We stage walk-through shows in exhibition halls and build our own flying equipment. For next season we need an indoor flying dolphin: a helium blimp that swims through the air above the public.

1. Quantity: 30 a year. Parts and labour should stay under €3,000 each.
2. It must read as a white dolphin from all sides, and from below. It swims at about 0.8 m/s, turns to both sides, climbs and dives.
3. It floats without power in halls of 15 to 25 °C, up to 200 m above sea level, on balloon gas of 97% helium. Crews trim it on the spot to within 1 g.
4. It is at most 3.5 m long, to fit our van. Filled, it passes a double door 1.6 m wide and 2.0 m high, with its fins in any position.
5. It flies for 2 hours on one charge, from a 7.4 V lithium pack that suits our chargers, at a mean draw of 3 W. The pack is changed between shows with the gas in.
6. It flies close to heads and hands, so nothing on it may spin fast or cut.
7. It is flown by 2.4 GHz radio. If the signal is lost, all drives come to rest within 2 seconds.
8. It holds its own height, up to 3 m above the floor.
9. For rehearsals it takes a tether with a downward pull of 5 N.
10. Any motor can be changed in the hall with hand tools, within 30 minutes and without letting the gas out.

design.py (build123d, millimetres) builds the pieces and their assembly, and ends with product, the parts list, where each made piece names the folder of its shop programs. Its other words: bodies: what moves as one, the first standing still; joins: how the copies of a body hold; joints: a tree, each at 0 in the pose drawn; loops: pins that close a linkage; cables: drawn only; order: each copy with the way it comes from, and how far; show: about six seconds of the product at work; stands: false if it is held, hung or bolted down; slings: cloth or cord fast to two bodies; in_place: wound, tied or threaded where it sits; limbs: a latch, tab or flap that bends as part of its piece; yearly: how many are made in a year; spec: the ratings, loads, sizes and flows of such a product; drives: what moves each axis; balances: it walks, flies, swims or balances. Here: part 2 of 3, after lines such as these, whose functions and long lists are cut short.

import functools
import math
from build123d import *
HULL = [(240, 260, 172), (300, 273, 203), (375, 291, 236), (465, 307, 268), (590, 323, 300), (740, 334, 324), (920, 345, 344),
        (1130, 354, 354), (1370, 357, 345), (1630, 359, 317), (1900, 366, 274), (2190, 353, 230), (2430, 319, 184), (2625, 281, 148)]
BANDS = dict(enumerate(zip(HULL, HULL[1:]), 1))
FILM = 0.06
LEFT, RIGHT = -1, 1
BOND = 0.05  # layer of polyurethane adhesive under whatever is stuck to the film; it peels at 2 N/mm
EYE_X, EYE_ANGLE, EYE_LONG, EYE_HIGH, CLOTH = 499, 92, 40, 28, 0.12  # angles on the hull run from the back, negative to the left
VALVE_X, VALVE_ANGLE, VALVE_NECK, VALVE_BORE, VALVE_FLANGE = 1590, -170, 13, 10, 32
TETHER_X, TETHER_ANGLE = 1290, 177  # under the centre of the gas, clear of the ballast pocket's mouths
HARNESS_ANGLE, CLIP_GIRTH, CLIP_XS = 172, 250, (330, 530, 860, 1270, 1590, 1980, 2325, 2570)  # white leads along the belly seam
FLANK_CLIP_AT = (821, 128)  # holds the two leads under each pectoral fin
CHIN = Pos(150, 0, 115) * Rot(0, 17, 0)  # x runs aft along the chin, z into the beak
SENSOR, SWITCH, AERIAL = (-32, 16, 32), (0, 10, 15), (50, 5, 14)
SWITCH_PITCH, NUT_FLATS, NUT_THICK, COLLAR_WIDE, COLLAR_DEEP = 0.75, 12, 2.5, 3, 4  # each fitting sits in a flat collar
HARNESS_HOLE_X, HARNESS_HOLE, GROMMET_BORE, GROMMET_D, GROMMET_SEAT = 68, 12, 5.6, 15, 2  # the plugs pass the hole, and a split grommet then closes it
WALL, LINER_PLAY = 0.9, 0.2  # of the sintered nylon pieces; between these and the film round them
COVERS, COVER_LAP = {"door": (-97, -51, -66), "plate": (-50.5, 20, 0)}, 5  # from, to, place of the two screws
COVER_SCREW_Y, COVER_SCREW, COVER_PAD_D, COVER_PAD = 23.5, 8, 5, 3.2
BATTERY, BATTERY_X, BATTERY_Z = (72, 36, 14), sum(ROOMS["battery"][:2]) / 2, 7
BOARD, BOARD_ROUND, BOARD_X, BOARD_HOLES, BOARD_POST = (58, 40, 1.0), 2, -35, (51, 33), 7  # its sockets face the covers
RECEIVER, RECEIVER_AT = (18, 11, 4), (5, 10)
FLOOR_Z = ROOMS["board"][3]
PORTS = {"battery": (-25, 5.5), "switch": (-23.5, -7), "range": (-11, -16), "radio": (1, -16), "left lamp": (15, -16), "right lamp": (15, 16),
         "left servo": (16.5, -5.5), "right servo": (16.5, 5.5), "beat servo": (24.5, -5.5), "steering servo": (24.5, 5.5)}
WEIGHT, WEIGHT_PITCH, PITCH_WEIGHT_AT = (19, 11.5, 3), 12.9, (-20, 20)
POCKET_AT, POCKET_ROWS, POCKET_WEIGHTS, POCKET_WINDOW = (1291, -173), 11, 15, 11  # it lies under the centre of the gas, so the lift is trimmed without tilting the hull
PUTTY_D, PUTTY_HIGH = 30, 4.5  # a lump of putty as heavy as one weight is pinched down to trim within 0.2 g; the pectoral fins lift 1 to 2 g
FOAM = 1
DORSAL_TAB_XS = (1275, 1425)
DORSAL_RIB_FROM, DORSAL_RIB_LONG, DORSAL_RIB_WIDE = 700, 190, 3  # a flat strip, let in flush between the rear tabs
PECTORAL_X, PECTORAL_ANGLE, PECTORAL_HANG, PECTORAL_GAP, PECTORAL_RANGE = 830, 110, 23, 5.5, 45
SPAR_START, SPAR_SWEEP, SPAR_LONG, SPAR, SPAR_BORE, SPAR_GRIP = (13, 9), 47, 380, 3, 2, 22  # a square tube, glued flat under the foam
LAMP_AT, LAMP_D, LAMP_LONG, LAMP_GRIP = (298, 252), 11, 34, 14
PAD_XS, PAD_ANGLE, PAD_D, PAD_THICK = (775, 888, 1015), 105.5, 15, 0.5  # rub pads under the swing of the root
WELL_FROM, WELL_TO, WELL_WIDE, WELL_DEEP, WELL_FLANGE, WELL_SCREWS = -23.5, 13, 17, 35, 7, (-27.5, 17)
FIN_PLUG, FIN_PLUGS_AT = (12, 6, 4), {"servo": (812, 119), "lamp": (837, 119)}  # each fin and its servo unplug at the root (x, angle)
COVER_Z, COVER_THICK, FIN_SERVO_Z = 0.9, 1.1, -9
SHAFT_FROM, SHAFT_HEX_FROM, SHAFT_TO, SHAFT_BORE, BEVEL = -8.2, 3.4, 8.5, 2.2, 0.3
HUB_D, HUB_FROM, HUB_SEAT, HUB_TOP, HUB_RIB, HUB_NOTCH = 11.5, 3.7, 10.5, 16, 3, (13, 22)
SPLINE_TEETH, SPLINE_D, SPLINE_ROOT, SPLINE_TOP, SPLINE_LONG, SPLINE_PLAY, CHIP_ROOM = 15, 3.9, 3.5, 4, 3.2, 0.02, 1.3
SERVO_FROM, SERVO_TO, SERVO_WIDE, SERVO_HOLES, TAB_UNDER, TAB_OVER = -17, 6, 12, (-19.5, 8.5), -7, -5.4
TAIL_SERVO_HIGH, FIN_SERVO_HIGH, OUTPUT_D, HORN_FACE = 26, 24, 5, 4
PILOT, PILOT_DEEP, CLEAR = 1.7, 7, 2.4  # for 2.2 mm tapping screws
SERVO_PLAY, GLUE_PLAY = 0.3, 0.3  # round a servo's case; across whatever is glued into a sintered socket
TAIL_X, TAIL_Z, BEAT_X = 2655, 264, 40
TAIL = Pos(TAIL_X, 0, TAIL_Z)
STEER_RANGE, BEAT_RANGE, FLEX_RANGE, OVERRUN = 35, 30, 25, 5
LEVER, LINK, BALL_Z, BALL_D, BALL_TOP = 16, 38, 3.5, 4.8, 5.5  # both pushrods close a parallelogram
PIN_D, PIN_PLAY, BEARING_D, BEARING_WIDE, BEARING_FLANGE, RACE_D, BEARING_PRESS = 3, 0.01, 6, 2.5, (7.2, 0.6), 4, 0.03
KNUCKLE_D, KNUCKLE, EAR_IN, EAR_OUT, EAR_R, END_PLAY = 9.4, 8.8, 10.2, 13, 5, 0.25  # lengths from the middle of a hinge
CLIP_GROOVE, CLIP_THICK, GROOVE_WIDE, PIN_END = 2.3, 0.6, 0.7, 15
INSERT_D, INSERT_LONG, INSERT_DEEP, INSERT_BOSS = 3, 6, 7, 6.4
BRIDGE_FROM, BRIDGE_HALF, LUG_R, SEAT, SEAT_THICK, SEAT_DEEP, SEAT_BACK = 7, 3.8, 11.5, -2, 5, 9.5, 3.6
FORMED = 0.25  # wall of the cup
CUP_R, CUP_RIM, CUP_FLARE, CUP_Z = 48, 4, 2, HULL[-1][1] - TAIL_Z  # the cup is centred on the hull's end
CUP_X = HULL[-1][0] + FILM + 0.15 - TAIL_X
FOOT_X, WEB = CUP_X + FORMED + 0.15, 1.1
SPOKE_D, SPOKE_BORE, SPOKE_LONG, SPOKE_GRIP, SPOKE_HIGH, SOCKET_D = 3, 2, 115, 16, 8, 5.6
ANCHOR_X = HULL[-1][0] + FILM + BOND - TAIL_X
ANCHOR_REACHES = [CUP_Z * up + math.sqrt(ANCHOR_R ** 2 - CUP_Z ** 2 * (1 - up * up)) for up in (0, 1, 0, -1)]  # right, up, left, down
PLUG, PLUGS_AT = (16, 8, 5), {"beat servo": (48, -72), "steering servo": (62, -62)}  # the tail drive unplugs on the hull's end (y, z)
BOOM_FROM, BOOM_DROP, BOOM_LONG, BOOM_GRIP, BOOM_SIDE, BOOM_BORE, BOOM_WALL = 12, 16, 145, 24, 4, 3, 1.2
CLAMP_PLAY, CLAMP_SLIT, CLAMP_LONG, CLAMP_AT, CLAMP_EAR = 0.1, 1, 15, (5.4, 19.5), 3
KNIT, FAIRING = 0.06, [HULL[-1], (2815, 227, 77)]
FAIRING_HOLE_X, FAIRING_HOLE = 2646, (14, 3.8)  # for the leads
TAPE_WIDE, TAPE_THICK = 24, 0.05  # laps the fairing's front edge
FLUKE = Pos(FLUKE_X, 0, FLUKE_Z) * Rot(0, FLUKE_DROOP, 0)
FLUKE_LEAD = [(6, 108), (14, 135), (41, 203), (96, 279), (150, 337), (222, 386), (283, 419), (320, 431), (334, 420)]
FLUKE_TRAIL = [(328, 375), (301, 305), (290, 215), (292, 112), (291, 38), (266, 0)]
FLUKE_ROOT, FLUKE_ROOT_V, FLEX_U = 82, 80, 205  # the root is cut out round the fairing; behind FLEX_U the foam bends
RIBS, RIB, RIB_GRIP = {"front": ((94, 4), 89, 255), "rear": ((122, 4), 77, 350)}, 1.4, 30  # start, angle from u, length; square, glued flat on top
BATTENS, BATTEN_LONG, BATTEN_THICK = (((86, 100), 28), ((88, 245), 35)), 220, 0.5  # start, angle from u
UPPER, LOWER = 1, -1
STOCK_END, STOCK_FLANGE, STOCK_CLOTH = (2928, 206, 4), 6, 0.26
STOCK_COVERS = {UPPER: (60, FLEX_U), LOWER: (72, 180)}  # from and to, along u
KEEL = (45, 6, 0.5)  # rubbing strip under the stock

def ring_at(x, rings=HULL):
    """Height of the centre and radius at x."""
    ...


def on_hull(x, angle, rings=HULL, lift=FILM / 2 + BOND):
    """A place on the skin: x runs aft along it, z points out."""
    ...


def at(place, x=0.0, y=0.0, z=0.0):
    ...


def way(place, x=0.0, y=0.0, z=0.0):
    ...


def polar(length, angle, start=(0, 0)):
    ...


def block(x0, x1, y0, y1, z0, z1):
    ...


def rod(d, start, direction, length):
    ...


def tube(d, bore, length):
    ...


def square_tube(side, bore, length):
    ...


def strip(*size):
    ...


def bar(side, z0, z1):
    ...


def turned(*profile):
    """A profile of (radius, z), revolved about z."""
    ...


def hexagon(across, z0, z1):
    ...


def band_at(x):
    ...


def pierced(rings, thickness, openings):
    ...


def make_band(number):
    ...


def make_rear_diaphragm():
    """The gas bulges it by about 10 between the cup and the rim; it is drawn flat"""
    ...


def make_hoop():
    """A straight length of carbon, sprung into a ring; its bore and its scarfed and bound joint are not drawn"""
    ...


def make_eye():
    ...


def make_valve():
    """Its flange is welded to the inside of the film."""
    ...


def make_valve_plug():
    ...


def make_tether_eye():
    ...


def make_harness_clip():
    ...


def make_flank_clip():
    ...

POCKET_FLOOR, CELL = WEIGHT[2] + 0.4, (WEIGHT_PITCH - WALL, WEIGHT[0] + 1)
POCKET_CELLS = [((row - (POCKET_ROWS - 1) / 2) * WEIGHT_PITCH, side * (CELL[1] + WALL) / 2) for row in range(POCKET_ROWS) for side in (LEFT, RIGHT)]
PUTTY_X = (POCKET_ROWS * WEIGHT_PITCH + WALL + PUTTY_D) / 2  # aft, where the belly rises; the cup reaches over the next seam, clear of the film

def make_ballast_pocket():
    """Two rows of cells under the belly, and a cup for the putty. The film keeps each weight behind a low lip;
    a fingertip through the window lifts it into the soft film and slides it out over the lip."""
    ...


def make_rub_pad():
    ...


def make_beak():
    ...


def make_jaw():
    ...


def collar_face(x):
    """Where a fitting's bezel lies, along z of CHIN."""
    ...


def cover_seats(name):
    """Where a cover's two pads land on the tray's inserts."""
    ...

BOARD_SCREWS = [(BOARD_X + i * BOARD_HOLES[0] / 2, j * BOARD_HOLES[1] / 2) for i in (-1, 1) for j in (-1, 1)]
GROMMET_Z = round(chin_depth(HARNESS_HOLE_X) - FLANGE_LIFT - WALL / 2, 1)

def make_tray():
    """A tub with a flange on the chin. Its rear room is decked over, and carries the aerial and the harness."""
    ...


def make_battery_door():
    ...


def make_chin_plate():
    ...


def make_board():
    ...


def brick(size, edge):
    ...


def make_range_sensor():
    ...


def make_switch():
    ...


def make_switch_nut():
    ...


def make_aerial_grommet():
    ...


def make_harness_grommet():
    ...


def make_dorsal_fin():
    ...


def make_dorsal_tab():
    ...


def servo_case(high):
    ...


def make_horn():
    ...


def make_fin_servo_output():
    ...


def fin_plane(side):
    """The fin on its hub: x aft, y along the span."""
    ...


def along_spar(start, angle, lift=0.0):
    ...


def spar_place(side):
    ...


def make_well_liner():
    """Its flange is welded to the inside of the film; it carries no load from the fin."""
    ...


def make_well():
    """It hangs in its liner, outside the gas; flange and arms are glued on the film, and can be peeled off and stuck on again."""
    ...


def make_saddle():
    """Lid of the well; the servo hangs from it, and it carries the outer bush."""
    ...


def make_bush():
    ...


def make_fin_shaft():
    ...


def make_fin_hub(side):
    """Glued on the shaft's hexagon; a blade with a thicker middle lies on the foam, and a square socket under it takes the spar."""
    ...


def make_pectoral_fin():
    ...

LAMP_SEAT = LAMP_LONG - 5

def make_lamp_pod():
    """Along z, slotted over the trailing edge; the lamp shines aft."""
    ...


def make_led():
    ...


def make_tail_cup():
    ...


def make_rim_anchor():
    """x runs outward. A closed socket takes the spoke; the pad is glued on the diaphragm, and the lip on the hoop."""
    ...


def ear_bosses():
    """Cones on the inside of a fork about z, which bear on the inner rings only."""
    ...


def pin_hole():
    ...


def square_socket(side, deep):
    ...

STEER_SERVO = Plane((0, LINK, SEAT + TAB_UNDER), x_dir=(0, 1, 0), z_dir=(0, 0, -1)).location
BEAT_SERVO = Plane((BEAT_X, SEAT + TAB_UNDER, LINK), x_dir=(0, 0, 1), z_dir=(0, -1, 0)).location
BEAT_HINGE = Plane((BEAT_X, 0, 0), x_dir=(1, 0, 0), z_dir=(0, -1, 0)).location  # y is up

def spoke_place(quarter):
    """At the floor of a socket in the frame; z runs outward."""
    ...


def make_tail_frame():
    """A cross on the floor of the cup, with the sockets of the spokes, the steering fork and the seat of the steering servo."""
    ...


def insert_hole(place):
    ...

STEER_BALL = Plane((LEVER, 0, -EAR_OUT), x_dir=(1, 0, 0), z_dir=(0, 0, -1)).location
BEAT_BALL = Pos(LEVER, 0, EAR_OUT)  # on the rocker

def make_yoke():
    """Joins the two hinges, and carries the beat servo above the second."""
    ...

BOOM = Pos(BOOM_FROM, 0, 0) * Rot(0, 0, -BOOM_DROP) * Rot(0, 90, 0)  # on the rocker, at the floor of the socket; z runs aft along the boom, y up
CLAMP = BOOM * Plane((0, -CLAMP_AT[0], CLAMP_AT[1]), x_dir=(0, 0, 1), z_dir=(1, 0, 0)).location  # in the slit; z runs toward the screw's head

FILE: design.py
CLAMP_HEAD, CLAMP_INSERT = CLAMP * Pos(0, 0, CLAMP_EAR), CLAMP * Pos(0, 0, -CLAMP_SLIT / 2 - INSERT_DEEP) * Rot(180, 0, 0)


def make_rocker():
    """A fork about z with the square socket for the boom, slit along its underside and drawn shut by a screw."""
    with BuildPart() as part:
        with BuildSketch(Plane.XY.offset(EAR_IN)) as ear:
            Circle(EAR_R)
            Rectangle(BOOM_FROM, 2 * BRIDGE_HALF, align=(Align.MIN, Align.CENTER))
        extrude(amount=EAR_OUT - EAR_IN)
        extrude(ear.sketch.moved(Pos(0, 0, -EAR_IN - EAR_OUT)), amount=EAR_OUT - EAR_IN, dir=(0, 0, 1))
        with BuildSketch(Plane.XY.offset(EAR_IN)):
            Polygon((0, -BRIDGE_HALF), (LEVER, -3.2), (LEVER, 3.2), (0, BRIDGE_HALF), align=None)
        extrude(amount=EAR_OUT - EAR_IN)
        with BuildSketch(Plane(BOOM) * Rot(90, 0, 0)):
            Polygon((-EAR_IN, -2), (EAR_IN, -2), (3, BOOM_GRIP - CLAMP_LONG), (-3, BOOM_GRIP - CLAMP_LONG), align=None)
        extrude(amount=0.8, both=True)
        add([block(BRIDGE_FROM, BOOM_FROM, -BRIDGE_HALF, BRIDGE_HALF, -EAR_OUT, EAR_OUT), bar(BOOM_SIDE + 2 * BOOM_WALL + 0.4, -2, BOOM_GRIP).moved(BOOM)])
        add(rod(INSERT_BOSS, at(CLAMP_HEAD), way(CLAMP, z=-1), CLAMP_EAR + CLAMP_SLIT / 2 + INSERT_DEEP))
        add([rod(INSERT_BOSS, (LEVER, 0, EAR_OUT), (0, 0, -1), EAR_OUT), *ear_bosses()])
        add([cut.moved(BOOM) for cut in (*square_socket(BOOM_SIDE + CLAMP_PLAY, BOOM_GRIP), block(-CLAMP_SLIT / 2, CLAMP_SLIT / 2, -10, 0, BOOM_GRIP - CLAMP_LONG, BOOM_GRIP))], mode=Mode.SUBTRACT)
        add([rod(CLEAR, at(CLAMP_HEAD), way(CLAMP, z=-1), CLAMP_EAR), insert_hole(CLAMP_INSERT)], mode=Mode.SUBTRACT)
        add([*pin_hole(), insert_hole(BEAT_BALL)], mode=Mode.SUBTRACT)
    return part.part


CLIP_Z = EAR_OUT + END_PLAY


def make_hinge_pin():
    r, groove = (PIN_D - PIN_PLAY) / 2, CLIP_GROOVE / 2
    half = [(r, CLIP_Z), (groove, CLIP_Z), (groove, CLIP_Z + GROOVE_WIDE), (r, CLIP_Z + GROOVE_WIDE), (r, PIN_END - BEVEL), (r - BEVEL, PIN_END), (0, PIN_END)]
    return turned(*((x, -z) for x, z in half[::-1]), *half)


def raceway(play):
    r, z = RACE_D / 2 + play, BEARING_FLANGE[1] - BEARING_WIDE / 2
    return [(r, z + BEARING_WIDE / 2), (r, z + 0.5), (r + 0.4, z + 0.2), (r + 0.4, z - 0.2), (r, z - 0.5), (r, z - BEARING_WIDE / 2)]


def make_outer_ring():
    flange, thick = BEARING_FLANGE
    return turned(*raceway(0.04), (BEARING_D / 2, thick - BEARING_WIDE), (BEARING_D / 2, 0), (flange / 2, 0), (flange / 2, thick))


def make_inner_ring():
    thick = BEARING_FLANGE[1]
    return turned(*raceway(0), (PIN_D / 2, thick - BEARING_WIDE), (PIN_D / 2, thick))


def make_link_ball():
    with BuildPart() as part:
        with Locations((0, 0, BALL_Z)):
            Sphere(BALL_D / 2)
        add(turned((0, 0), (2.2, 0), (1.6, 1.9), (0, 1.9)))
        split(bisect_by=Plane.XY.offset(BALL_TOP), keep=Keep.BOTTOM)
        Hole(1.05)
    return part.part


LINK_BORE_FROM, LINK_LONG, PUSHROD_D = 6, 13, 2


def make_ball_link():
    with BuildPart() as part:
        Cylinder(3.6, 2.4)
        add([block(3, LINK_BORE_FROM, -1.6, 1.6, -1.2, 1.2), rod(3.8, (LINK_BORE_FROM - 1, 0, 0), (1, 0, 0), LINK_LONG - LINK_BORE_FROM + 1)])
        Sphere(BALL_D / 2 + 0.03, mode=Mode.SUBTRACT)
        add(rod(PUSHROD_D + 0.06, (LINK_BORE_FROM, 0, 0), (1, 0, 0), LINK_LONG), mode=Mode.SUBTRACT)
    return part.part


# ---- Stock and flukes ----
def stock_body(inset=0.0):
    """The stock as a solid in the axes of the flukes, inset from its outer face."""
    x = FAIRING[1][0] - 40
    rings = [(x, *ring_at(x, FAIRING)), FAIRING[1], STOCK_END]
    circles = [Wire.make_circle(r - KNIT / 2 - BOND - 1.15 * inset, Plane((x - inset * (k > 0) * (k - 1), 0, z), x_dir=(0, 1, 0), z_dir=(1, 0, 0))) for k, (x, z, r) in enumerate(rings)]
    return Solid.make_loft(circles, ruled=True).moved(FLUKE.inverse())


def beside_flukes(face, start, end):
    return block(start, end, -200, 200, *sorted((face * (FOAM / 2 + BOND), face * 200)))


def rib_place(name, side):
    (u, v), angle, _ = RIBS[name]
    return along_spar((u, side * v), side * angle, (FOAM + RIB) / 2)


def stock_flange(face, inset, height):
    """The outline of a cover's flange, as a prism from the foam outward."""
    half = [(FLUKE_ROOT + inset, FAIRING[1][2] + STOCK_FLANGE + 1 - inset), (FLEX_U - 2, STOCK_END[2] + 1 - inset)]
    with BuildPart() as part:
        with BuildSketch(Plane.XY.offset(face * (FOAM / 2 + BOND))):
            Polygon(*((u, -v) for u, v in half), *half[::-1], align=None)
        extrude(amount=height, dir=(0, 0, face))
    return part.part


def rib_ridges(grow):
    """Room for the ribs where they pass under the upper cover."""
    side = RIB / 2 + grow
    return [block(-RIB, side, -side - 0.3, side + 0.3, 20, 120).moved(rib_place(name, hand)) & stock_flange(UPPER, 0, 5) for name in RIBS for hand in (LEFT, RIGHT)]


def make_stock_cover(face):
    """Its flange is glued on the foam, flush with the edge of the root; the upper one has a ridge over each rib."""
    with BuildPart() as part:
        add([stock_flange(face, 0, STOCK_CLOTH), stock_body(), *(rib_ridges(BOND + STOCK_CLOTH) if face == UPPER else [])])
        add(beside_flukes(face, *STOCK_COVERS[face]), mode=Mode.INTERSECT)
        add([stock_body(STOCK_CLOTH), *(rib_ridges(BOND) if face == UPPER else [])], mode=Mode.SUBTRACT)
    return part.part


def make_stock_tip():
    """Closes the small end of the lower cover."""
    with BuildPart() as part:
        add(stock_body())
        add(beside_flukes(LOWER, STOCK_COVERS[LOWER][1] + 0.2, FLEX_U), mode=Mode.INTERSECT)
        add(stock_body(WALL + 0.1), mode=Mode.SUBTRACT)
    return part.part


def fairing_openings():
    with BuildSketch() as slot:
        SlotOverall(*FAIRING_HOLE)
    return [(on_hull(FAIRING_HOLE_X, HARNESS_ANGLE, FAIRING), slot.face())]


def make_fairing():
    return pierced(FAIRING, KNIT, fairing_openings())


def make_tape():
    seam = FAIRING[0][0]
    band = lambda lift: Solid.make_loft([Wire.make_circle(r + lift, Plane((x, 0, z), x_dir=(0, 0, 1), z_dir=(1, 0, 0))) for x in (seam - TAPE_WIDE / 2, seam, seam + TAPE_WIDE / 2)
                                         for z, r in [ring_at(x, HULL + FAIRING[1:])]], ruled=True)
    with BuildPart() as part:
        add(band(KNIT / 2 + BOND + TAPE_THICK))
        add(band(KNIT / 2 + BOND), mode=Mode.SUBTRACT)
    return part.part


BATTEN_PLACES = [Pos(*polar(BATTEN_LONG / 2, side * angle, (u, side * v))) * Rot(0, 0, side * angle) for side in (LEFT, RIGHT) for (u, v), angle in BATTENS]


def make_flukes():
    with BuildPart() as part:
        with BuildSketch():
            with BuildLine():
                for side in (LEFT, RIGHT):
                    Spline(*((u, side * v) for u, v in FLUKE_LEAD + FLUKE_TRAIL))
                u, v = FLUKE_LEAD[0]
                Polyline((u, -v), (FLUKE_ROOT, -FLUKE_ROOT_V), (FLUKE_ROOT, FLUKE_ROOT_V), (u, v))
            make_face()
            with Locations(*BATTEN_PLACES):
                Rectangle(BATTEN_LONG + GLUE_PLAY, BATTEN_THICK + GLUE_PLAY, mode=Mode.SUBTRACT)
        extrude(amount=FOAM / 2, both=True)
    return part.part


BOOM_ON_FLUKE = FLUKE.inverse() * TAIL * BEAT_HINGE * BOOM


def make_fluke_root():
    """A plate with a channel over the inner end of each rib, and the square socket for the boom.
    The boom is glued in on the bench, bedded on the socket's floor, which is parallel to the span."""
    socket, ribs = BOOM_ON_FLUKE * Pos(0, 0, BOOM_LONG) * Rot(0, 180, 0), [rib_place(name, side) for name in RIBS for side in (LEFT, RIGHT)]
    mouth, end = at(socket, z=BOOM_GRIP), at(socket)
    with BuildPart() as part:
        with BuildSketch(Plane.XY.offset(FOAM / 2)):
            half = [(FLUKE_ROOT + 2, 24), (FLUKE_ROOT + 16, 24), (FLUKE_ROOT + 32, 12), (FLUKE_ROOT + 48, 24), (FLUKE_ROOT + 50, 12)]
            Polygon(*((u, -v) for u, v in half), *half[::-1], align=None)
        extrude(amount=WALL)
        with BuildSketch(Plane.XZ):
            Polygon((FLUKE_ROOT + 3, FOAM / 2), (FLUKE_ROOT + 48, FOAM / 2), (end.X, end.Z), (mouth.X + 1, mouth.Z), align=None)
        extrude(amount=WEB / 2, both=True)
        with BuildSketch(Plane.YZ.offset(FLUKE_ROOT + 7)):
            Polygon((-22, FOAM / 2), (22, FOAM / 2), (22, FOAM / 2 + WALL), (3, mouth.Z), (-3, mouth.Z), (-22, FOAM / 2 + WALL), align=None)
        extrude(amount=WEB)
        add([block(-RIB / 2, RIB / 2 + WALL, -RIB / 2 - 1, RIB / 2 + 1, -4, RIB_GRIP).moved(place) for place in ribs])
        add(bar(BOOM_SIDE + 2 * BOOM_WALL, -BOOM_WALL, BOOM_GRIP).moved(socket))
        add([block(-RIB / 2, RIB / 2, -RIB / 2 - 0.1, RIB / 2 + 0.1, 0, RIB_GRIP).moved(place) for place in ribs], mode=Mode.SUBTRACT)
        add([cut.moved(socket * Pos(0, GLUE_PLAY / 2, 0)) for cut in square_socket(BOOM_SIDE + GLUE_PLAY, BOOM_GRIP)], mode=Mode.SUBTRACT)
    return part.part


# ---- Standard parts ----
def tapping_screw():
    return turned((0, 1.8), (1.4, 1.8), (2.1, 1), (2.1, 0), (1.1, 0), (1.1, -4.7), (0.2, -6.5), (0, -6.5))


def cap_screw(length):
    with BuildPart() as part:
        add(turned((0, 2), (1.9, 2), (1.9, 0), (1, 0), (1, -length), (0, -length)))
        add(hexagon(1.5, 0.9, 2), mode=Mode.SUBTRACT)
    return part.part


def e_clip():
    with BuildPart() as part:
        add(tube(6, CLIP_GROOVE, CLIP_THICK))
        add(block(0, 3, -0.95, 0.95, 0, CLIP_THICK), mode=Mode.SUBTRACT)
    return part.part


def insert():
    return turned((1, 0), (INSERT_D / 2, 0), (INSERT_D / 2, -INSERT_LONG), (1, -INSERT_LONG))


# ---- Places ----
FLIP = Rot(180, 0, 0)
SIDES = {"left": LEFT, "right": RIGHT}
WELL = {side: on_hull(PECTORAL_X, side * PECTORAL_ANGLE) for side in (LEFT, RIGHT)}
FIN = {side: WELL[side] * fin_plane(side) for side in WELL}
FIN_SERVO = {side: WELL[side] * Pos(0, 0, FIN_SERVO_Z) for side in WELL}
LAMP = {side: FIN[side] * along_spar(LAMP_AT, 0) for side in WELL}
VALVE = on_hull(VALVE_X, VALVE_ANGLE)
ROCKER = TAIL * BEAT_HINGE
HINGES = (TAIL, ROCKER)
BEARINGS = [hinge * end * Pos(0, 0, KNUCKLE) for hinge in HINGES for end in (Pos(), FLIP)]
TAIL_SERVOS = (TAIL * STEER_SERVO, TAIL * BEAT_SERVO)
HORNS = (TAIL_SERVOS[0] * Rot(0, 0, 90), TAIL_SERVOS[1] * Rot(0, 0, -90))
# Seats of the link balls: horn and yoke, then horn and rocker
BALLS = [HORNS[0] * Pos(LEVER, 0, HORN_FACE), TAIL * STEER_BALL, HORNS[1] * Pos(LEVER, 0, HORN_FACE), ROCKER * BEAT_BALL]
LINKS = [Plane(at(BALLS[k], z=BALL_Z), x_dir=at(BALLS[k ^ 1]) - at(BALLS[k]), z_dir=way(BALLS[k], z=1)).location for k in range(4)]
SPOKES = [TAIL * spoke_place(quarter) for quarter in range(4)]
ANCHORS = [TAIL * Rot(90 * quarter, 0, 0) * Plane((ANCHOR_X, reach, 0), x_dir=(0, 1, 0), z_dir=(1, 0, 0)).location for quarter, reach in enumerate(ANCHOR_REACHES)]
PLUGS = {name: TAIL * Plane((ANCHOR_X, y, z), x_dir=(0, 0, 1), z_dir=(1, 0, 0)).location for name, (y, z) in PLUGS_AT.items()}
FLANK_CLIPS = {side: on_hull(FLANK_CLIP_AT[0], side * FLANK_CLIP_AT[1]) * Rot(0, 0, 90) for side in WELL}
FIN_PLUGS = {name: {side: on_hull(x, side * angle) * Rot(0, 0, 90 * side) for side in WELL} for name, (x, angle) in FIN_PLUGS_AT.items()}  # x runs toward the belly
BOARD_PLACE = CHIN * Pos(BOARD_X, 0, FLOOR_Z - BOARD_POST) * FLIP
BATTERY_PLACE = CHIN * Pos(BATTERY_X - BATTERY[2] / 2, 0, BATTERY_Z + BATTERY[0] / 2) * Rot(0, 90, 0)
RECEIVER_PLACE = CHIN * Pos(*RECEIVER_AT, FLOOR_Z) * FLIP * Rot(0, 0, 90)
FITTINGS = {name: CHIN * Pos(x, 0, collar_face(x)) for name, (x, _, _) in dict(sensor=SENSOR, switch=SWITCH, aerial=AERIAL).items()}
COVER_SEATS = [CHIN * Pos(seat) * FLIP for name in COVERS for seat in cover_seats(name)]
HARNESS_EXIT = CHIN * Pos(HARNESS_HOLE_X, 0, GROMMET_Z) * FLIP
ACROSS_HULL = Rot(0, 90, 0)  # turns z aft
POCKET = on_hull(*POCKET_AT)
UNDER_STOCK = on_hull(FAIRING[1][0] + KEEL[0] / 2, 180, [FAIRING[1], STOCK_END], -KNIT / 2)


def dorsal_tab_place(x, side):
    return on_hull(x, 0) * Rot(0, 0, 90 - 90 * side)


if __name__ == "__main__":
    screw, weight, dorsal_tab, pad, eye, clip = tapping_screw(), brick(WEIGHT, 0.5), make_dorsal_tab(), make_rub_pad(), make_eye(), make_harness_clip()
    well, saddle, bush, fin_shaft, pectoral_fin, lamp_pod, led = make_well(), make_saddle(), make_bush(), make_fin_shaft(), make_pectoral_fin(), make_lamp_pod(), make_led()
    fin_servo, fin_output, tail_servo, horn = servo_case(FIN_SERVO_HIGH), make_fin_servo_output(), servo_case(TAIL_SERVO_HIGH), make_horn()
    outer_ring, inner_ring, pin, circlip, ball, link = make_outer_ring(), make_inner_ring(), make_hinge_pin(), e_clip(), make_link_ball(), make_ball_link()
    anchor, horn_screw, lever_screw, hub_screw, cover_screw, brass_insert = make_rim_anchor(), cap_screw(8), cap_screw(10), cap_screw(20), cap_screw(COVER_SCREW), insert()
    spar, pushrod, ribs = square_tube(SPAR, SPAR_BORE, SPAR_LONG), tube(PUSHROD_D, 0, LINK - 2 * LINK_BORE_FROM), {name: square_tube(RIB, 0.8, rib[2]) for name, rib in RIBS.items()}
    spoke, plug, fin_plug, flank_clip, well_liner = tube(SPOKE_D, SPOKE_BORE, SPOKE_LONG), brick(PLUG, 0.5), brick(FIN_PLUG, 0.5), make_flank_clip(), make_well_liner()
    batten = strip(BATTEN_LONG, BATTEN_THICK, FOAM)
    assembly = Compound(children=[
        make_band(1),  # Envelope band 1-1
        make_band(2),  # Envelope band 2-1
        make_band(3),  # Envelope band 3-1
        make_band(4),  # Envelope band 4-1
        make_band(5),  # Envelope band 5-1
        make_band(6),  # Envelope band 6-1
        make_band(7),  # Envelope band 7-1
        make_band(8),  # Envelope band 8-1
        make_band(9),  # Envelope band 9-1
        make_band(10),  # Envelope band 10-1
        make_band(11),  # Envelope band 11-1
        make_band(12),  # Envelope band 12-1
        make_band(13),  # Envelope band 13-1
        Pos(HULL[-1][0], 0, HULL[-1][1]) * ACROSS_HULL * make_rear_diaphragm(),  # Rear diaphragm-1
        Pos(HULL[-1][0] + FILM, 0, HULL[-1][1]) * ACROSS_HULL * make_hoop(),  # Rear hoop-1
        VALVE * make_valve(),  # Fill valve-1
        VALVE * make_valve_plug(),  # Valve plug-1
        *[on_hull(EYE_X, side * EYE_ANGLE) * eye for side in WELL],  # Eye
        on_hull(TETHER_X, TETHER_ANGLE) * make_tether_eye(),  # Tether eye-1
        *[on_hull(x, HARNESS_ANGLE) * clip for x in CLIP_XS],  # Harness clip
        *[place * flank_clip for place in FLANK_CLIPS.values()],  # Flank clip
        *[on_hull(x, side * PAD_ANGLE) * pad for side in WELL for x in PAD_XS],  # Rub pad
        POCKET * make_ballast_pocket(),  # Ballast pocket-1
        *[POCKET * Pos(*cell, POCKET_FLOOR - WEIGHT[2]) * Rot(0, 0, 90) * weight for cell in POCKET_CELLS[2:POCKET_WEIGHTS + 2]],  # Trim weight
        TAIL * Pos(CUP_X + FORMED, PITCH_WEIGHT_AT[0], CUP_Z + PITCH_WEIGHT_AT[1]) * ACROSS_HULL * weight,  # Trim weight
        POCKET * Pos(PUTTY_X, 0, WALL) * tube(PUTTY_D, 0, PUTTY_HIGH),  # Trim putty-1
        Rot(90, 0, 0) * make_dorsal_fin(),  # Dorsal fin-1
        Pos(DORSAL_TAB_XS[1], 0, DORSAL_RIB_FROM) * strip(DORSAL_RIB_WIDE, FOAM, DORSAL_RIB_LONG),  # Dorsal rib-1
        *[dorsal_tab_place(x, side) * dorsal_tab for x in DORSAL_TAB_XS for side in WELL],  # Dorsal foot tab
        make_beak(),  # Beak-1
        make_jaw(),  # Jaw-1
        CHIN * make_tray(),  # Equipment tray-1
        BOARD_PLACE * make_board(),  # Controller board-1
        BATTERY_PLACE * brick(BATTERY, 2),  # Battery-1
        CHIN * make_battery_door(),  # Battery door-1
        CHIN * make_chin_plate(),  # Chin plate-1
        *[seat * Pos(0, 0, COVER_PAD) * cover_screw for seat in COVER_SEATS],  # Cover screw
        RECEIVER_PLACE * brick(RECEIVER, 0.5),  # Receiver-1
        FITTINGS["sensor"] * make_range_sensor(),  # Range sensor-1
        FITTINGS["switch"] * make_switch(),  # Power switch-1
        FITTINGS["switch"] * Pos(0, 0, COLLAR_DEEP) * make_switch_nut(),  # Switch nut-1
        FITTINGS["aerial"] * make_aerial_grommet(),  # Aerial grommet-1
        HARNESS_EXIT * make_harness_grommet(),  # Harness grommet-1
        *[CHIN * Pos(x, y, FLOOR_Z - BOARD_POST - BOARD[2]) * FLIP * screw for x, y in BOARD_SCREWS],  # Board screw
        *[WELL[side] * well_liner for side in WELL],  # Well liner
        *[WELL[side] * well for side in WELL],  # Servo well
        *[WELL[side] * saddle for side in WELL],  # Pectoral saddle
        *[WELL[side] * Pos(0, 0, COVER_Z + COVER_THICK) * bush for side in WELL],  # Fin bush
        *[WELL[side] * Pos(x, 0, COVER_Z + COVER_THICK) * screw for side in WELL for x in WELL_SCREWS],  # Saddle screw
        *[FIN_SERVO[side] * fin_servo for side in WELL],  # Fin servo
        *[FIN_SERVO[side] * fin_output for side in WELL],  # Fin servo output
        *[FIN_SERVO[side] * Pos(x, 0, TAB_UNDER) * FLIP * screw for side in WELL for x in SERVO_HOLES],  # Servo screw
        *[WELL[side] * fin_shaft for side in WELL],  # Fin shaft
        WELL[LEFT] * make_fin_hub(LEFT),  # Left fin hub-1
        WELL[RIGHT] * make_fin_hub(RIGHT),  # Right fin hub-1
        *[WELL[side] * Pos(0, 0, HUB_SEAT) * hub_screw for side in WELL],  # Hub screw
        *[FIN[side] * pectoral_fin for side in WELL],  # Pectoral fin
        *[FIN[side] * spar_place(side) * spar for side in WELL],  # Fin spar
        *[LAMP[side] * lamp_pod for side in WELL],  # Lamp pod
        *[LAMP[side] * Pos(0, 0, LAMP_SEAT + 3) * led for side in WELL],  # Tip lamp
        *[place * fin_plug for place in FIN_PLUGS["servo"].values()],  # Fin servo plug
        *[place * fin_plug for place in FIN_PLUGS["lamp"].values()],  # Lamp plug
        TAIL * Pos(CUP_X, 0, CUP_Z) * ACROSS_HULL * make_tail_cup(),  # Tail cup-1
        TAIL * make_tail_frame(),  # Tail frame-1
        *[place * spoke for place in SPOKES],  # Tail spoke
        *[place * anchor for place in ANCHORS],  # Rim anchor
        *[place * plug for place in PLUGS.values()],  # Tail plug
        TAIL * make_yoke(),  # Yoke-1
        ROCKER * make_rocker(),  # Rocker-1
        *[seat * outer_ring for seat in BEARINGS],  # Bearing outer ring
        *[seat * inner_ring for seat in BEARINGS],  # Bearing inner ring
        *[hinge * pin for hinge in HINGES],  # Hinge pin
        *[hinge * end * Pos(0, 0, CLIP_Z + 0.05) * Rot(0, 0, 180 * k) * circlip for k, hinge in enumerate(HINGES) for end in (Pos(), FLIP)],  # E-clip
        *[servo * tail_servo for servo in TAIL_SERVOS],  # Tail servo
        *[place * horn for place in HORNS],  # Tail servo horn
        *[servo * Pos(x, 0, TAB_OVER) * screw for servo in TAIL_SERVOS for x in SERVO_HOLES],  # Servo screw
        *[seat * brass_insert for seat in (*BALLS[1::2], ROCKER * CLAMP_INSERT, *COVER_SEATS)],  # Insert
        *[seat * ball for seat in BALLS],  # Link ball
        *[place * link for place in LINKS],  # Ball link
        *[place * Pos(LINK_BORE_FROM, 0, 0) * ACROSS_HULL * pushrod for place in LINKS[::2]],  # Pushrod
        *[seat * Pos(0, 0, BALL_TOP) * horn_screw for seat in BALLS[::2]],  # Horn screw
        *[seat * Pos(0, 0, BALL_TOP) * lever_screw for seat in BALLS[1::2]],  # Lever screw
        make_fairing(),  # Tail fairing-1
        make_tape(),  # Fairing tape-1
        ROCKER * CLAMP_HEAD * lever_screw,  # Clamp screw-1
        ROCKER * BOOM * square_tube(BOOM_SIDE, BOOM_BORE, BOOM_LONG),  # Fluke boom-1
        FLUKE * make_fluke_root(),  # Fluke root-1
        FLUKE * make_flukes(),  # Flukes-1
        *[FLUKE * place * Pos(0, 0, -FOAM / 2) * batten for place in BATTEN_PLACES],  # Fluke batten
        *[FLUKE * rib_place("front", side) * ribs["front"] for side in WELL],  # Front rib
        *[FLUKE * rib_place("rear", side) * ribs["rear"] for side in WELL],  # Rear rib
        FLUKE * make_stock_cover(UPPER),  # Upper stock cover-1
        FLUKE * make_stock_cover(LOWER),  # Lower stock cover-1
        FLUKE * make_stock_tip(),  # Stock tip-1
        UNDER_STOCK * strip(*KEEL),  # Keel strip-1
    ])


# ---- Leads ----
def xyz(vector):
    return [round(v, 3) + 0 for v in vector]


def via(body, place, point, direction):
    return [body, xyz(at(place, *point)), xyz(way(place, *direction))]


UP, DOWN, AFT, FORE = (0, 0, 1), (0, 0, -1), (1, 0, 0), (-1, 0, 0)


def chin_lead(*points):
    return [via("hull", CHIN, point, direction) for point, direction in points]


def over_hull(track):
    """A lead that lies on the skin through (x, angle) pairs; a third number is its height where it runs free."""
    points = [at(on_hull(x, angle, lift=max(free, default=1.12))) for x, angle, *free in track]
    heading = lambda k: sum(((q - p).normalized() for p, q in zip(points[max(k - 1, 0):k + 1], points[max(k - 1, 0) + 1:k + 2])), Vector()).normalized()
    return [["hull", xyz(p), xyz(heading(k))] for k, p in enumerate(points)]


def port(name):
    """Where a socket stands, along x and y of CHIN."""
    return BOARD_X + PORTS[name][0], -PORTS[name][1]


PORT_Z = FLOOR_Z - BOARD_POST - BOARD[2] - 0.5
LANES = {"left lamp": 4.6, "left servo": 2.9, "beat servo": 1, "steering servo": -1, "right servo": -2.9, "right lamp": -4.6}  # mm from the middle of a clip


def lane(name, x):
    return x, HARNESS_ANGLE + math.degrees(LANES[name] / ring_at(x)[1])


def belly(name, end):
    """From the socket on the board, aft past the switch, out through the grommet in the tray, and along the belly."""
    k = list(LANES).index(name)
    u, v = polar(1.75, 90 + 60 * (0, 1, 5, 2, 4, 3)[k])
    stations = sorted({270, *CLIP_XS, *(r[0] for r in HULL[1:]), *((a[0] + b[0]) / 2 for a, b in zip(HULL[1:], HULL[2:]) if not any(a[0] < c < b[0] for c in CLIP_XS))})
    x, y = port(name)
    return [*chin_lead(((x, y, PORT_Z), DOWN), ((x, y, PORT_Z - 8), DOWN), ((x + 9, 0.8 * y, 16 + k / 3), AFT), *(((run, -1.6 * LANES[name], 15 + k / 3), AFT) for run in (12, AERIAL[0] + 6))),
            *(via("hull", HARNESS_EXIT, (u, v, z), (0, 0, 1)) for z in (-6, 0)), via("hull", HARNESS_EXIT, (u + 8, v, 6.5 - u), (1, 0, 0)),
            *over_hull([lane(name, s) for s in stations if s <= end])]


def to_fin_plug(name, kind):
    """From the board, up the side from the belly, and through the clip under a pectoral fin to the plug at its root."""
    side, x = SIDES[name], FLANK_CLIP_AT[0] + (4 if kind == "lamp" else -4)
    turn = lambda angle: angle if side == RIGHT else 360 - angle
    bend = ((150, 168), (81, 160), (40, 150)) if side == RIGHT else ((150, 185), (81, 175), (40, 158))
    flank = over_hull([*((x - ahead, turn(angle), 1.6) for ahead, angle in (*bend, (14, 142))), *((x, turn(FLANK_CLIP_AT[1] + step)) for step in (5, 0, -2))])
    return [*belly(f"{name} {kind}", 600), *flank, via("hull", FIN_PLUGS[kind][side], (FIN_PLUG[0] / 2, 0, FIN_PLUG[2] / 2), FORE)]


def from_fin_plug(name, kind):
    return [via("hull", FIN_PLUGS[kind][SIDES[name]], (-FIN_PLUG[0] / 2 - run, 0, FIN_PLUG[2] / 2), FORE) for run in (0, 4)]


def fin_servo_lead(name):
    side = SIDES[name]
    return [*from_fin_plug(name, "servo"), via("hull", WELL[side], (-14, side * 20, 2.4), (0, -side, 0.1)),
            via("hull", WELL[side], (-13.5, side * 11, 3), (0, -side, 0)), via("hull", WELL[side], (-13.5, side * 7.1, -0.9), (0, 0, -1)),
            via("hull", WELL[side], (-13.5, side * 7.1, -22), (0, 0, -1)), via("hull", WELL[side], (-13.5, side * 6.2, -29), (0, -0.3 * side, -1))]

def lamp_lead(name):
    """It crosses the joint in a free loop close to the axis, and is glued along the spar."""
    side, body = SIDES[name], f"{name} fin"
    under, spar_way = -side * (FOAM / 2 + 0.6), (*polar(1, SPAR_SWEEP), 0)
    beside = lambda reach: (*polar(4.5, SPAR_SWEEP + 90, polar(reach, SPAR_SWEEP, SPAR_START)), under)
    return [*from_fin_plug(name, "lamp"),
            via("hull", WELL[side], (-6, side * 28, 9), (-0.8, -0.4 * side, 0.6)), via(body, WELL[side], (-11, side * 16, 20), (0.7, -0.2 * side, 0.7)), via(body, FIN[side], (10, 26, under * 2), (0.6, 0.8, 0)),
            via(body, FIN[side], beside(60), spar_way), via(body, FIN[side], beside(270), spar_way),
            via(body, FIN[side], (238, 250, -side * 5.5), (1, 0, 0)), via(body, LAMP[side], (-side * 10, 0, LAMP_GRIP + 3), (0, 0, 1)),
            via(body, LAMP[side], (-side * 6, 0, LAMP_GRIP + 9), (side, 0, 0)), via(body, LAMP[side], (-side * 2.6, 0, LAMP_GRIP + 9), (side, 0, 0)),
            via(body, LAMP[side], (0, 0, LAMP_GRIP + 11.7), (0, 0, 1)), via(body, LAMP[side], (0, 0, LAMP_SEAT), (0, 0, 1))]


def tail_lead(name):
    """From the board to the plug on the hull's end."""
    hole, y = on_hull(FAIRING_HOLE_X, HARNESS_ANGLE, FAIRING), 0.9 * LANES[name]
    return [*belly(name, 2570), via("hull", hole, (-9, y, 1.6), (1, 0, 0)), via("hull", hole, (0, y, -0.2), (1, 0, -1)), via("hull", hole, (5, y, -14), (-0.1, 0, -1)),
            via("hull", PLUGS[name], (-PLUG[0] / 2, 0, PLUG[2] / 2), (1, 0, 0))]


def tail_servo_lead(name):
    """From the plug to the servo; that of the beat crosses the steering joint in a loop over its axis."""
    start = [via("hull", PLUGS[name], (PLUG[0] / 2 + run, 0, PLUG[2] / 2), (1, 0, 0)) for run in (0, 4)]
    exit_at = (SERVO_TO, 0, 3 - TAIL_SERVO_HIGH)
    if name == "steering servo":
        return [*start, via("hull", TAIL, (-10, 68, -10), (0.3, 0, 1)), via("hull", TAIL, (-1, 60, 12), (0.2, -1, 0.5)), via("hull", TAIL_SERVOS[0], exit_at, (-1, 0, 0))]
    return [*start, via("hull", TAIL, (-15, 52, 0), (0, 0, 1)), via("hull", TAIL, (-12, 36, 40), (0, -1, 0.6)), via("hull", TAIL, (-5, 10, 58), (0.3, -0.4, 1)),
            via("yoke", TAIL, (20, 10, 78), (1, 0, 0)), via("yoke", TAIL, (BEAT_X, 14, 58), (0, 0, -1)), via("yoke", TAIL_SERVOS[1], exit_at, (-1, 0, 0))]


def battery_lead(y):
    """Its plug stands just inside the door."""
    x0, (x1, y1) = BATTERY_X + BATTERY[2] / 2, port("battery")
    return chin_lead(((x0, y1 + y, BATTERY_Z + 8), (1, 0, -1.2)), (((x0 + x1) / 2 + 1, y1 + y, 8), AFT), ((x1, y1 + y, 14), UP), ((x1, y1 + y, PORT_Z), UP))


def switch_lead(y):
    """With a loop aft, so that the chin plate comes off far enough to unplug it."""
    (x1, y1), top = port("switch"), collar_face(SWITCH[0]) + 14
    return chin_lead(((0, y, top), (0.3, 0, 1)), ((7, 9 + y, top + 10 + y), (0, 1, 0)), ((-6, 17 - y / 2, 14), (-1, 0, -0.5)), ((-22, 17 - y / 2, 9), FORE),
                     ((x1 + 12, y1 + 7 + 0.8 * y, 9), (-1, -0.4, 0)), ((x1, y1 + 0.8 * y, 17), UP), ((x1, y1 + 0.8 * y, PORT_Z), UP))


def range_lead():
    """With a loop aft, like the switch's."""
    (x, y), top = port("range"), collar_face(SENSOR[0]) + 12
    return chin_lead(((x, y, PORT_Z), DOWN), ((x, y, PORT_Z - 8), DOWN), ((x + 8, y + 6, 17), AFT), ((-12, 22, 17), AFT), ((-5, 16, 18), (0, -1, 0)),
                     ((-14, 11, 14), FORE), ((SENSOR[0] + 6, 3, top + 5), (-1, -0.5, 0)), ((SENSOR[0], 0, top), DOWN))


def radio_lead():
    x, y = port("radio")
    return chin_lead(((x, y, PORT_Z), DOWN), ((x, y, PORT_Z - 6), DOWN), ((x + 7, y + 6.5, 20), AFT), ((-16, 22.5, 23), AFT), ((-4, 16, 27), (1, -0.3, 1)),
                     ((RECEIVER_AT[0] - RECEIVER[1] / 2 + 3, RECEIVER_AT[1], FLOOR_Z - RECEIVER[2]), (0.3, 0, 1)))


def cores(route, count, d, finish, pins, ends):
    """The cores of a twisted lead, which fan out to the socket's pins and to the far terminals; pins and ends are the steps between these."""
    across, lines = pins.normalized(), [[] for _ in range(count)]
    for k, (body, point, heading) in enumerate(route):
        along = Vector(heading)
        across = (across - along * across.dot(along)).normalized()
        for core, line in enumerate(lines):
            a, b = polar(d / 2 / math.sin(math.pi / count), 180 - 360 * core / count)
            aside = (pins if k < 2 else ends) * (core - (count - 1) / 2) if k < 2 or k == len(route) - 1 else across * a + along.cross(across) * b
            line.append([body, xyz(Vector(point) + aside), heading])
    return [{"d": d, "finish": finish, "through": line} for line in lines]


def pair(number):
    return [f"{name}-{number}" for name in ("Fin servo", "Fin servo output")]


def put(*copies, toward, travel=40):
    return {"put": list(copies), "from": xyz(toward), "travel": travel}


def made(folder, material, finish="white plastic", **more):
    return {"folder": folder, "material": material, "finish": finish, **more}


def film(folder, finish="white plastic"):
    return made(folder, "fabric", finish, flexible=True)


def bought(name, material, finish, grams, **more):
    return {"bought": name, "material": material, "finish": finish, "grams": grams, **more}


def carbon(section, grams, finish="white paint"):
    return {"bought": f"pultruded carbon {section}", "material": "carbon fibre", "finish": finish, "grams": grams}


def m2_thread(x, z0, z1):
    return [{"male": False, "d": 2, "pitch": 0.4, "from": [x, 0, z0], "to": [x, 0, z1]}]


def switch_thread(male, length):
    return [{"male": male, "d": SWITCH[1], "pitch": SWITCH_PITCH, "from": [0, 0, 0], "to": [0, 0, length]}]


def copies(name, *numbers):
    return [f"{name}-{n}" for n in numbers]


def band(number):
    return f"Envelope band {number}-1"


def stuck_on():
    """What is glued to the skin: copy, x, angle."""
    return [*((f"Eye-{k + 1}", EYE_X, side * EYE_ANGLE) for k, side in enumerate(WELL)), ("Tether eye-1", TETHER_X, TETHER_ANGLE),
            *((f"Harness clip-{k + 1}", x, HARNESS_ANGLE) for k, x in enumerate(CLIP_XS)),
            *((f"Rub pad-{k + 1}", x, side * PAD_ANGLE) for k, (side, x) in enumerate((side, x) for side in WELL for x in PAD_XS)),
            *((f"Flank clip-{k + 1}", FLANK_CLIP_AT[0], side * FLANK_CLIP_AT[1]) for k, side in enumerate(WELL)),
            *((f"{piece}-{k + 1}", x, side * angle) for piece, (x, angle) in zip(("Fin servo plug", "Lamp plug"), FIN_PLUGS_AT.values()) for k, side in enumerate(WELL))]


def welded_in(number):
    """What goes into the openings of a band, from inside."""
    liners = [put(f"Well liner-{n}", toward=way(WELL[side], z=-1)) for n, side in enumerate(WELL, 1)]
    valve = [put("Fill valve-1", toward=way(VALVE, z=-1)), put("Valve plug-1", toward=way(VALVE, z=1))]
    return {band_at(PECTORAL_X): liners, band_at(VALVE_X): valve}.get(number, [])


def pectoral_steps(n, name):
    side, out = SIDES[name], way(WELL[SIDES[name]], z=1)
    return [put(f"Servo well-{n}", toward=out, travel=60),
            {"group": f"{name} saddle", "steps": [{"put": [f"Pectoral saddle-{n}"]}, put(f"Fin bush-{n}", toward=out), put(*pair(n), toward=-out), put(*copies("Servo screw", 2 * n - 1, 2 * n), toward=-out)]},
            put(f"@{name} saddle", toward=out, travel=60), put(*copies("Saddle screw", 2 * n - 1, 2 * n), toward=out),
            {"group": f"{name} fin", "steps": [{"put": [f"{name.title()} fin hub-1"]}, put(f"Fin shaft-{n}", toward=-out), put(f"Pectoral fin-{n}", toward=way(FIN[side], z=-side)),
                                               put(f"Fin spar-{n}", toward=way(FIN[side], *polar(1, SPAR_SWEEP))),
                                               put(f"Lamp pod-{n}", toward=way(LAMP[side], z=1)), put(f"Tip lamp-{n}", toward=way(LAMP[side], z=1))]},
            put(f"@{name} fin", toward=out), put(f"Hub screw-{n}", toward=out)]


def link_steps(n, name):
    ends, out = (2 * n - 1, 2 * n), way(BALLS[2 * n - 1], z=1)
    return [{"group": name, "steps": [{"put": [f"Pushrod-{n}"]}, *(put(f"Ball link-{k}", f"Link ball-{k}", toward=way(LINKS[k - 1], x=-1)) for k in ends)]},
            put(f"@{name}", toward=out), put(f"Horn screw-{n}", f"Lever screw-{n}", toward=out)]


X, Y, Z = Vector(1, 0, 0), Vector(0, 1, 0), Vector(0, 0, 1)
OUT_OF_CHIN = way(CHIN, z=-1)
PEAKS = {"tail steering": 0.48, "tail beat": 0.52, "left pectoral": 0.25, "right pectoral": 0.25}  # the servos' stall torques, less what the long leads drop
TAIL_CORES = {"steering servo": 0.7, "beat servo": 0.8}
BELLY_WEIGHTS = range(1, POCKET_WEIGHTS + 1)
PITCH_WEIGHT = f"Trim weight-{POCKET_WEIGHTS + 1}"
TAIL_SERVO = "coreless digital servo 23 x 12, 6 V 1.3 A, 0.62 N m stall, metal gears 310:1, potentiometer, with aluminium horn"
FIN_SERVO_NAME = "digital micro servo 23 x 12, 6 V 0.7 A, 0.27 N m stall, metal gears 250:1, potentiometer, 15-tooth spline"
BEARING, BALL_JOINT, FILL_VALVE = "flanged ball bearing MF63ZZ 3 x 6 x 2.5", "ball link for 2 mm rod with 4.8 mm ball", "weldable flanged helium fill valve 10 mm with plug"

product = {
    "name": "Indoor flying dolphin blimp",
    "yearly": 30,
    "balances": True,
    "stands": False,
    "pieces": {
        **{band(number)[:-2]: film(f"band_{number:02}") for number in BANDS},
        "Rear diaphragm": film("rear_diaphragm"),
        "Rear hoop": carbon("square tube 1.4 x 0.8, 950 long", 2.2, "black plastic"),
        "Fill valve": bought(FILL_VALVE, "TPU", "white plastic", 1.3),
        "Valve plug": bought(FILL_VALVE, "TPU", "white plastic", 0.9),
        "Eye": film("eye", "black plastic"),
        "Tether eye": made("tether_eye", "PA12"),
        "Harness clip": made("harness_clip", "PA12"),
        "Flank clip": made("flank_clip", "PA12"),
        "Rub pad": made("rub_pad", "felt", "#b4b4b0 plastic"),
        "Ballast pocket": made("ballast_pocket", "PA12"),
        "Trim weight": bought("self-adhesive steel trim weight 5 g", "mild steel S235", "zinc steel", 5),
        "Trim putty": bought("tacky balancing putty, 5 g", "rubber", "white rubber", 5),
        "Dorsal fin": made("dorsal_fin", "foam"),
        "Dorsal rib": carbon(f"strip 3 x 1, {DORSAL_RIB_LONG} long", 0.9),
        "Dorsal foot tab": made("dorsal_tab", "PA12"),
        "Beak": film("beak"),
        "Jaw": film("jaw"),
        "Equipment tray": made("tray", "PA12"),
        "Controller board": made("board", "FR4", "green"),
        "Battery": bought("lithium polymer battery 2S 7.4 V 1.0 Ah with protection and thermistor, XT30 plug", "lithium polymer", "#3050a0 plastic", 52),
        "Battery door": made("battery_door", "PA12"),
        "Chin plate": made("chin_plate", "PA12"),
        "Cover screw": {"bought": f"ISO4762 M2x{COVER_SCREW}", "finish": "zinc steel"},
        "Receiver": bought("2.4 GHz serial radio receiver 4 to 10 V with wire aerial and failsafe", "FR4", "black plastic", 1.5),
        "Range sensor": bought("time-of-flight range sensor 3.3 V I2C, 4 m, round housing", "ABS", "black plastic", 4),
        "Power switch": bought("latching push switch M10 x 0.75, 24 V 6 A", "PA6", "black plastic", 2.5, threads=switch_thread(True, 10)),
        "Switch nut": bought("nylon panel nut M10 x 0.75", "PA6", "black plastic", 0.15, threads=switch_thread(False, NUT_THICK)),
        "Aerial grommet": bought("aerial exit grommet 5 mm", "rubber", "black rubber", 0.7),
        "Harness grommet": bought("split strain-relief grommet for a 12 mm hole", "rubber", "white rubber", 0.5),
        "Board screw": {"bought": "TAPPING 2.2x6.5"},
        "Well liner": film("well_liner"),
        "Servo well": made("servo_well", "PA12"),
        "Pectoral saddle": made("saddle", "PA12"),
        "Fin bush": bought("flanged plastic plain bush 6 x 8 x 6", "acetal (POM)", "white plastic", 0.25),
        "Saddle screw": {"bought": "TAPPING 2.2x6.5"},
        "Fin servo": bought(FIN_SERVO_NAME, "PA6-GF30", "black plastic", 11),
        "Fin servo output": bought(FIN_SERVO_NAME, "brass C360", "brass", 1, threads=m2_thread(0, SPLINE_TOP, SPLINE_TOP - 6)),
        "Servo screw": {"bought": "TAPPING 2.2x6.5"},
        "Fin shaft": made("fin_shaft", "aluminium 6061-T6", "aluminium"),
        "Left fin hub": made("left_fin_hub", "PA12"),
        "Right fin hub": made("right_fin_hub", "PA12"),
        "Hub screw": {"bought": "ISO4762 M2x20"},  # with thread lock, as are the horn and lever screws
        "Pectoral fin": made("pectoral_fin", "foam"),
        "Fin spar": carbon(f"square tube 3 x 2, {SPAR_LONG} long", 3.4),
        "Lamp pod": made("lamp_pod", "PA12", "black plastic"),
        "Tip lamp": {"bought": "LED 3", "finish": "clear"},
        "Fin servo plug": bought("keyed inline plug and socket, 3 pins at 1.5 mm, 2 A", "PA6", "white plastic", 0.3),
        "Lamp plug": bought("keyed inline plug and socket, 2 pins at 2 mm, 2 A", "PA6", "white plastic", 0.3),
        "Tail cup": made("tail_cup", "HIPS"),
        "Tail frame": made("tail_frame", "PA12"),
        "Tail spoke": carbon(f"tube 3 x 2, {SPOKE_LONG} long", 0.7, "black plastic"),
        "Rim anchor": made("rim_anchor", "PA12"),
        "Tail plug": bought("keyed inline plug and socket, 3 pins at 2 mm, 2 A", "PA6", "white plastic", 0.6),
        "Yoke": made("yoke", "PA12"),
        "Rocker": made("rocker", "PA12"),
        "Bearing outer ring": bought(BEARING, "bearing steel 100Cr6", "steel", 0.25),
        "Bearing inner ring": bought(BEARING, "bearing steel 100Cr6", "steel", 0.1),
        "Hinge pin": made("hinge_pin", "stainless steel 303", "stainless steel"),
        "E-clip": {"bought": "DIN6799 2.3"},
        "Tail servo": bought(TAIL_SERVO, "aluminium 6061-T6", "black plastic", 18.5),
        "Tail servo horn": bought(TAIL_SERVO, "aluminium 6061-T6", "aluminium", 1.5, threads=m2_thread(LEVER, HORN_FACE, HORN_FACE - 2.5)),
        "Insert": {"bought": f"INSERT M2x{INSERT_LONG}"},
        "Link ball": bought(BALL_JOINT, "aluminium 6061-T6", "aluminium", 0.15),
        "Ball link": bought(BALL_JOINT, "PA6", "black plastic", 0.15),
        "Pushrod": carbon(f"rod 2, {LINK - 2 * LINK_BORE_FROM} long", 0.13, "black plastic"),
        "Horn screw": {"bought": "ISO4762 M2x8"},
        "Lever screw": {"bought": "ISO4762 M2x10"},
        "Clamp screw": {"bought": "ISO4762 M2x10"},
        "Tail fairing": film("fairing"),
        "Fairing tape": bought(f"white polyester adhesive tape {TAPE_WIDE} mm", "PET", "white plastic", 1.3, flexible=True),
        "Fluke boom": carbon(f"square tube 4 x 3, {BOOM_LONG} long", 2.0, "black plastic"),
        "Fluke root": made("fluke_root", "PA12"),
        "Flukes": made("flukes", "foam"),
        "Fluke batten": carbon(f"strip 1 x 0.5, {BATTEN_LONG} long", 0.17),
        "Front rib": carbon(f"square tube 1.4 x 0.8, {RIBS['front'][2]} long", 0.6),
        "Rear rib": carbon(f"square tube 1.4 x 0.8, {RIBS['rear'][2]} long", 0.8),
        "Upper stock cover": film("upper_stock_cover"),
        "Lower stock cover": film("lower_stock_cover"),
        "Stock tip": made("stock_tip", "PA12", "black plastic"),
        "Keel strip": carbon(f"strip 6 x 0.5, {KEEL[0]} long", 0.2, "black plastic"),
    },
    "bodies": {
        "hull": [band(1)],
        "steering horn": ["Tail servo horn-1", "Link ball-1", "Horn screw-1"],
        "steering rod": ["Pushrod-1", *copies("Ball link", 1, 2)],
        "yoke": ["Yoke-1", *copies("Bearing outer ring", 1, 2, 3, 4), "Tail servo-2", *copies("Servo screw", 7, 8), "Insert-1", "Link ball-2", "Lever screw-1"],
        "beat horn": ["Tail servo horn-2", "Link ball-3", "Horn screw-2"],
        "beat rod": ["Pushrod-2", *copies("Ball link", 3, 4)],
        "flukes": ["Rocker-1", "Hinge pin-2", *copies("E-clip", 3, 4), *copies("Bearing inner ring", 3, 4), *copies("Insert", 2, 3), "Link ball-4", "Lever screw-2", "Clamp screw-1", "Fluke boom-1", "Fluke root-1", "Flukes-1",
                   *copies("Fluke batten", 1, 2, 3, 4), *copies("Front rib", 1, 2), *copies("Rear rib", 1, 2), "Upper stock cover-1", "Lower stock cover-1", "Stock tip-1", "Keel strip-1"],
        **{f"{name} fin": [f"{name.title()} fin hub-1", *(f"{piece}-{n}" for piece in ("Fin servo output", "Fin shaft", "Hub screw", "Pectoral fin", "Fin spar", "Lamp pod", "Tip lamp"))] for n, name in enumerate(SIDES, 1)},
    },
    "joins": [
        *([band(number), band(number + 1), "weld"] for number in range(1, len(BANDS))),
        *([half, band(1), "weld"] for half in ("Beak-1", "Jaw-1")),
        ["Beak-1", "Jaw-1", "weld"],
        ["Rear diaphragm-1", band(len(BANDS)), "weld"],
        ["Fill valve-1", band(band_at(VALVE_X)), "weld"],
        *([copy, band(band_at(x)), "glue"] for copy, x, _ in stuck_on()),
        ["Rear hoop-1", "Rear diaphragm-1", "glue"],
        *([f"{piece}-{n}", band(band_at(PECTORAL_X)), how] for n in (1, 2) for piece, how in (("Well liner", "weld"), ("Servo well", "glue"))),
        *([f"Tail plug-{n}", "Rear diaphragm-1", "glue"] for n in (1, 2)),
        *(["Ballast pocket-1", other, "glue"] for other in (band(band_at(POCKET_AT[0])), "Trim putty-1")),
        *([f"Trim weight-{n}", "Ballast pocket-1", "rests"] for n in BELLY_WEIGHTS),
        ["Dorsal rib-1", "Dorsal fin-1", "glue"],
        ["Harness grommet-1", "Equipment tray-1", "snap"],
        *([f"Dorsal foot tab-{n}", other, "glue"] for n in range(1, 5) for other in ("Dorsal fin-1", band(band_at(DORSAL_TAB_XS[n > 2])))),
        *(["Equipment tray-1", other, "glue"] for other in ("Jaw-1", "Receiver-1", "Aerial grommet-1")),
        ["Range sensor-1", "Chin plate-1", "glue"],
        *(join for n, name in enumerate(SIDES, 1) for join in (
            [f"Fin bush-{n}", f"Pectoral saddle-{n}", "press"], [f"Fin shaft-{n}", f"{name.title()} fin hub-1", "glue"],
            [f"Pectoral fin-{n}", f"{name.title()} fin hub-1", "glue"], [f"Fin spar-{n}", f"{name.title()} fin hub-1", "glue"],
            [f"Fin spar-{n}", f"Pectoral fin-{n}", "glue"], [f"Lamp pod-{n}", f"Pectoral fin-{n}", "glue"], [f"Tip lamp-{n}", f"Lamp pod-{n}", "glue"])),
        *(["Tail cup-1", other, "glue"] for other in ("Tail frame-1", "Rear diaphragm-1", PITCH_WEIGHT)),
        *(join for n in range(1, 5) for join in (
            *([f"Rim anchor-{n}", other, "glue"] for other in ("Rear diaphragm-1", "Rear hoop-1", f"Tail spoke-{n}")), [f"Tail spoke-{n}", "Tail frame-1", "glue"],
            [f"Bearing outer ring-{n}", "Yoke-1", "press"], [f"Ball link-{n}", f"Pushrod-{(n + 1) // 2}", "glue"])),
        # The inserts are knurled and set hot
        *([f"Insert-{n}", other, "press"] for n, other in enumerate(("Yoke-1", *2 * ["Rocker-1"], *4 * ["Equipment tray-1"]), 1)),
        *(["Fairing tape-1", other, "glue"] for other in ("Tail fairing-1", band(len(BANDS)))),
        *(["Tail fairing-1", f"{name} stock cover-1", "glue"] for name in ("Upper", "Lower")),  # by double-sided tape on the collars, which peels
        ["Fluke boom-1", "Rocker-1", "clamp"],
        *(["Fluke root-1", other, "glue"] for other in ("Fluke boom-1", *copies("Front rib", 1, 2), *copies("Rear rib", 1, 2))),
        *(["Flukes-1", other, "glue"] for other in ("Fluke root-1", *copies("Front rib", 1, 2), *copies("Rear rib", 1, 2), "Upper stock cover-1", "Lower stock cover-1", "Stock tip-1")),
        *([f"Fluke batten-{n}", "Flukes-1", "glue"] for n in range(1, 5)),
        ["Keel strip-1", "Lower stock cover-1", "glue"],
    ],
    "joints": [
        {"name": "tail steering", "type": "hinge", "on": "hull", "moves": "yoke", "at": xyz(at(TAIL)), "axis": [0, 0, 1], "range": [-STEER_RANGE, STEER_RANGE]},
        {"name": "tail beat", "type": "hinge", "on": "yoke", "moves": "flukes", "at": xyz(at(ROCKER)), "axis": [0, -1, 0], "range": [-BEAT_RANGE, BEAT_RANGE]},
        *({"name": f"{name} pectoral", "type": "hinge", "on": "hull", "moves": f"{name} fin", "at": xyz(at(WELL[side])), "axis": xyz(way(WELL[side], z=side)), "range": [-PECTORAL_RANGE, PECTORAL_RANGE]} for name, side in SIDES.items()),
        *(joint for k, (name, carrier) in enumerate((("steering", "hull"), ("beat", "yoke"))) for joint in (
            {"name": f"{name} horn", "type": "hinge", "on": carrier, "moves": f"{name} horn", "at": xyz(at(HORNS[k])), "axis": xyz(way(HORNS[k], z=1))},
            {"name": f"{name} rod", "type": "hinge", "on": f"{name} horn", "moves": f"{name} rod", "at": xyz(at(LINKS[2 * k])), "axis": xyz(way(HORNS[k], z=1))})),
    ],
    "loops": [{"between": [rod_body, lever], "type": "ball", "at": xyz(at(LINKS[k])), "axis": xyz(way(LINKS[k], z=1))} for rod_body, lever, k in (("steering rod", "yoke", 1), ("beat rod", "flukes", 3))],
    "limbs": [{"name": "fluke bending", "of": "Flukes-1", "box": [[FLEX_U, -450, -5], [350, 450, 5]], "at": xyz(at(FLUKE, FLEX_U)), "axis": [0, -1, 0], "range": [-FLEX_RANGE, FLEX_RANGE]}],
    "slings": [["Tail fairing-1", "hull", "flukes"]],
    "drives": [
        {"joint": "tail steering", "by": ["Tail servo-1", "Tail servo horn-1"], "rated": 0.2, "peak": PEAKS["tail steering"], "speed": 60, "brake": False},
        {"joint": "tail beat", "by": ["Tail servo-2", "Tail servo horn-2"], "rated": 0.28, "peak": PEAKS["tail beat"], "speed": 190, "brake": False},
        *({"joint": f"{name} pectoral", "by": pair(n), "rated": 0.12, "peak": PEAKS[f"{name} pectoral"], "speed": 120, "brake": False} for n, name in enumerate(SIDES, 1)),
    ],
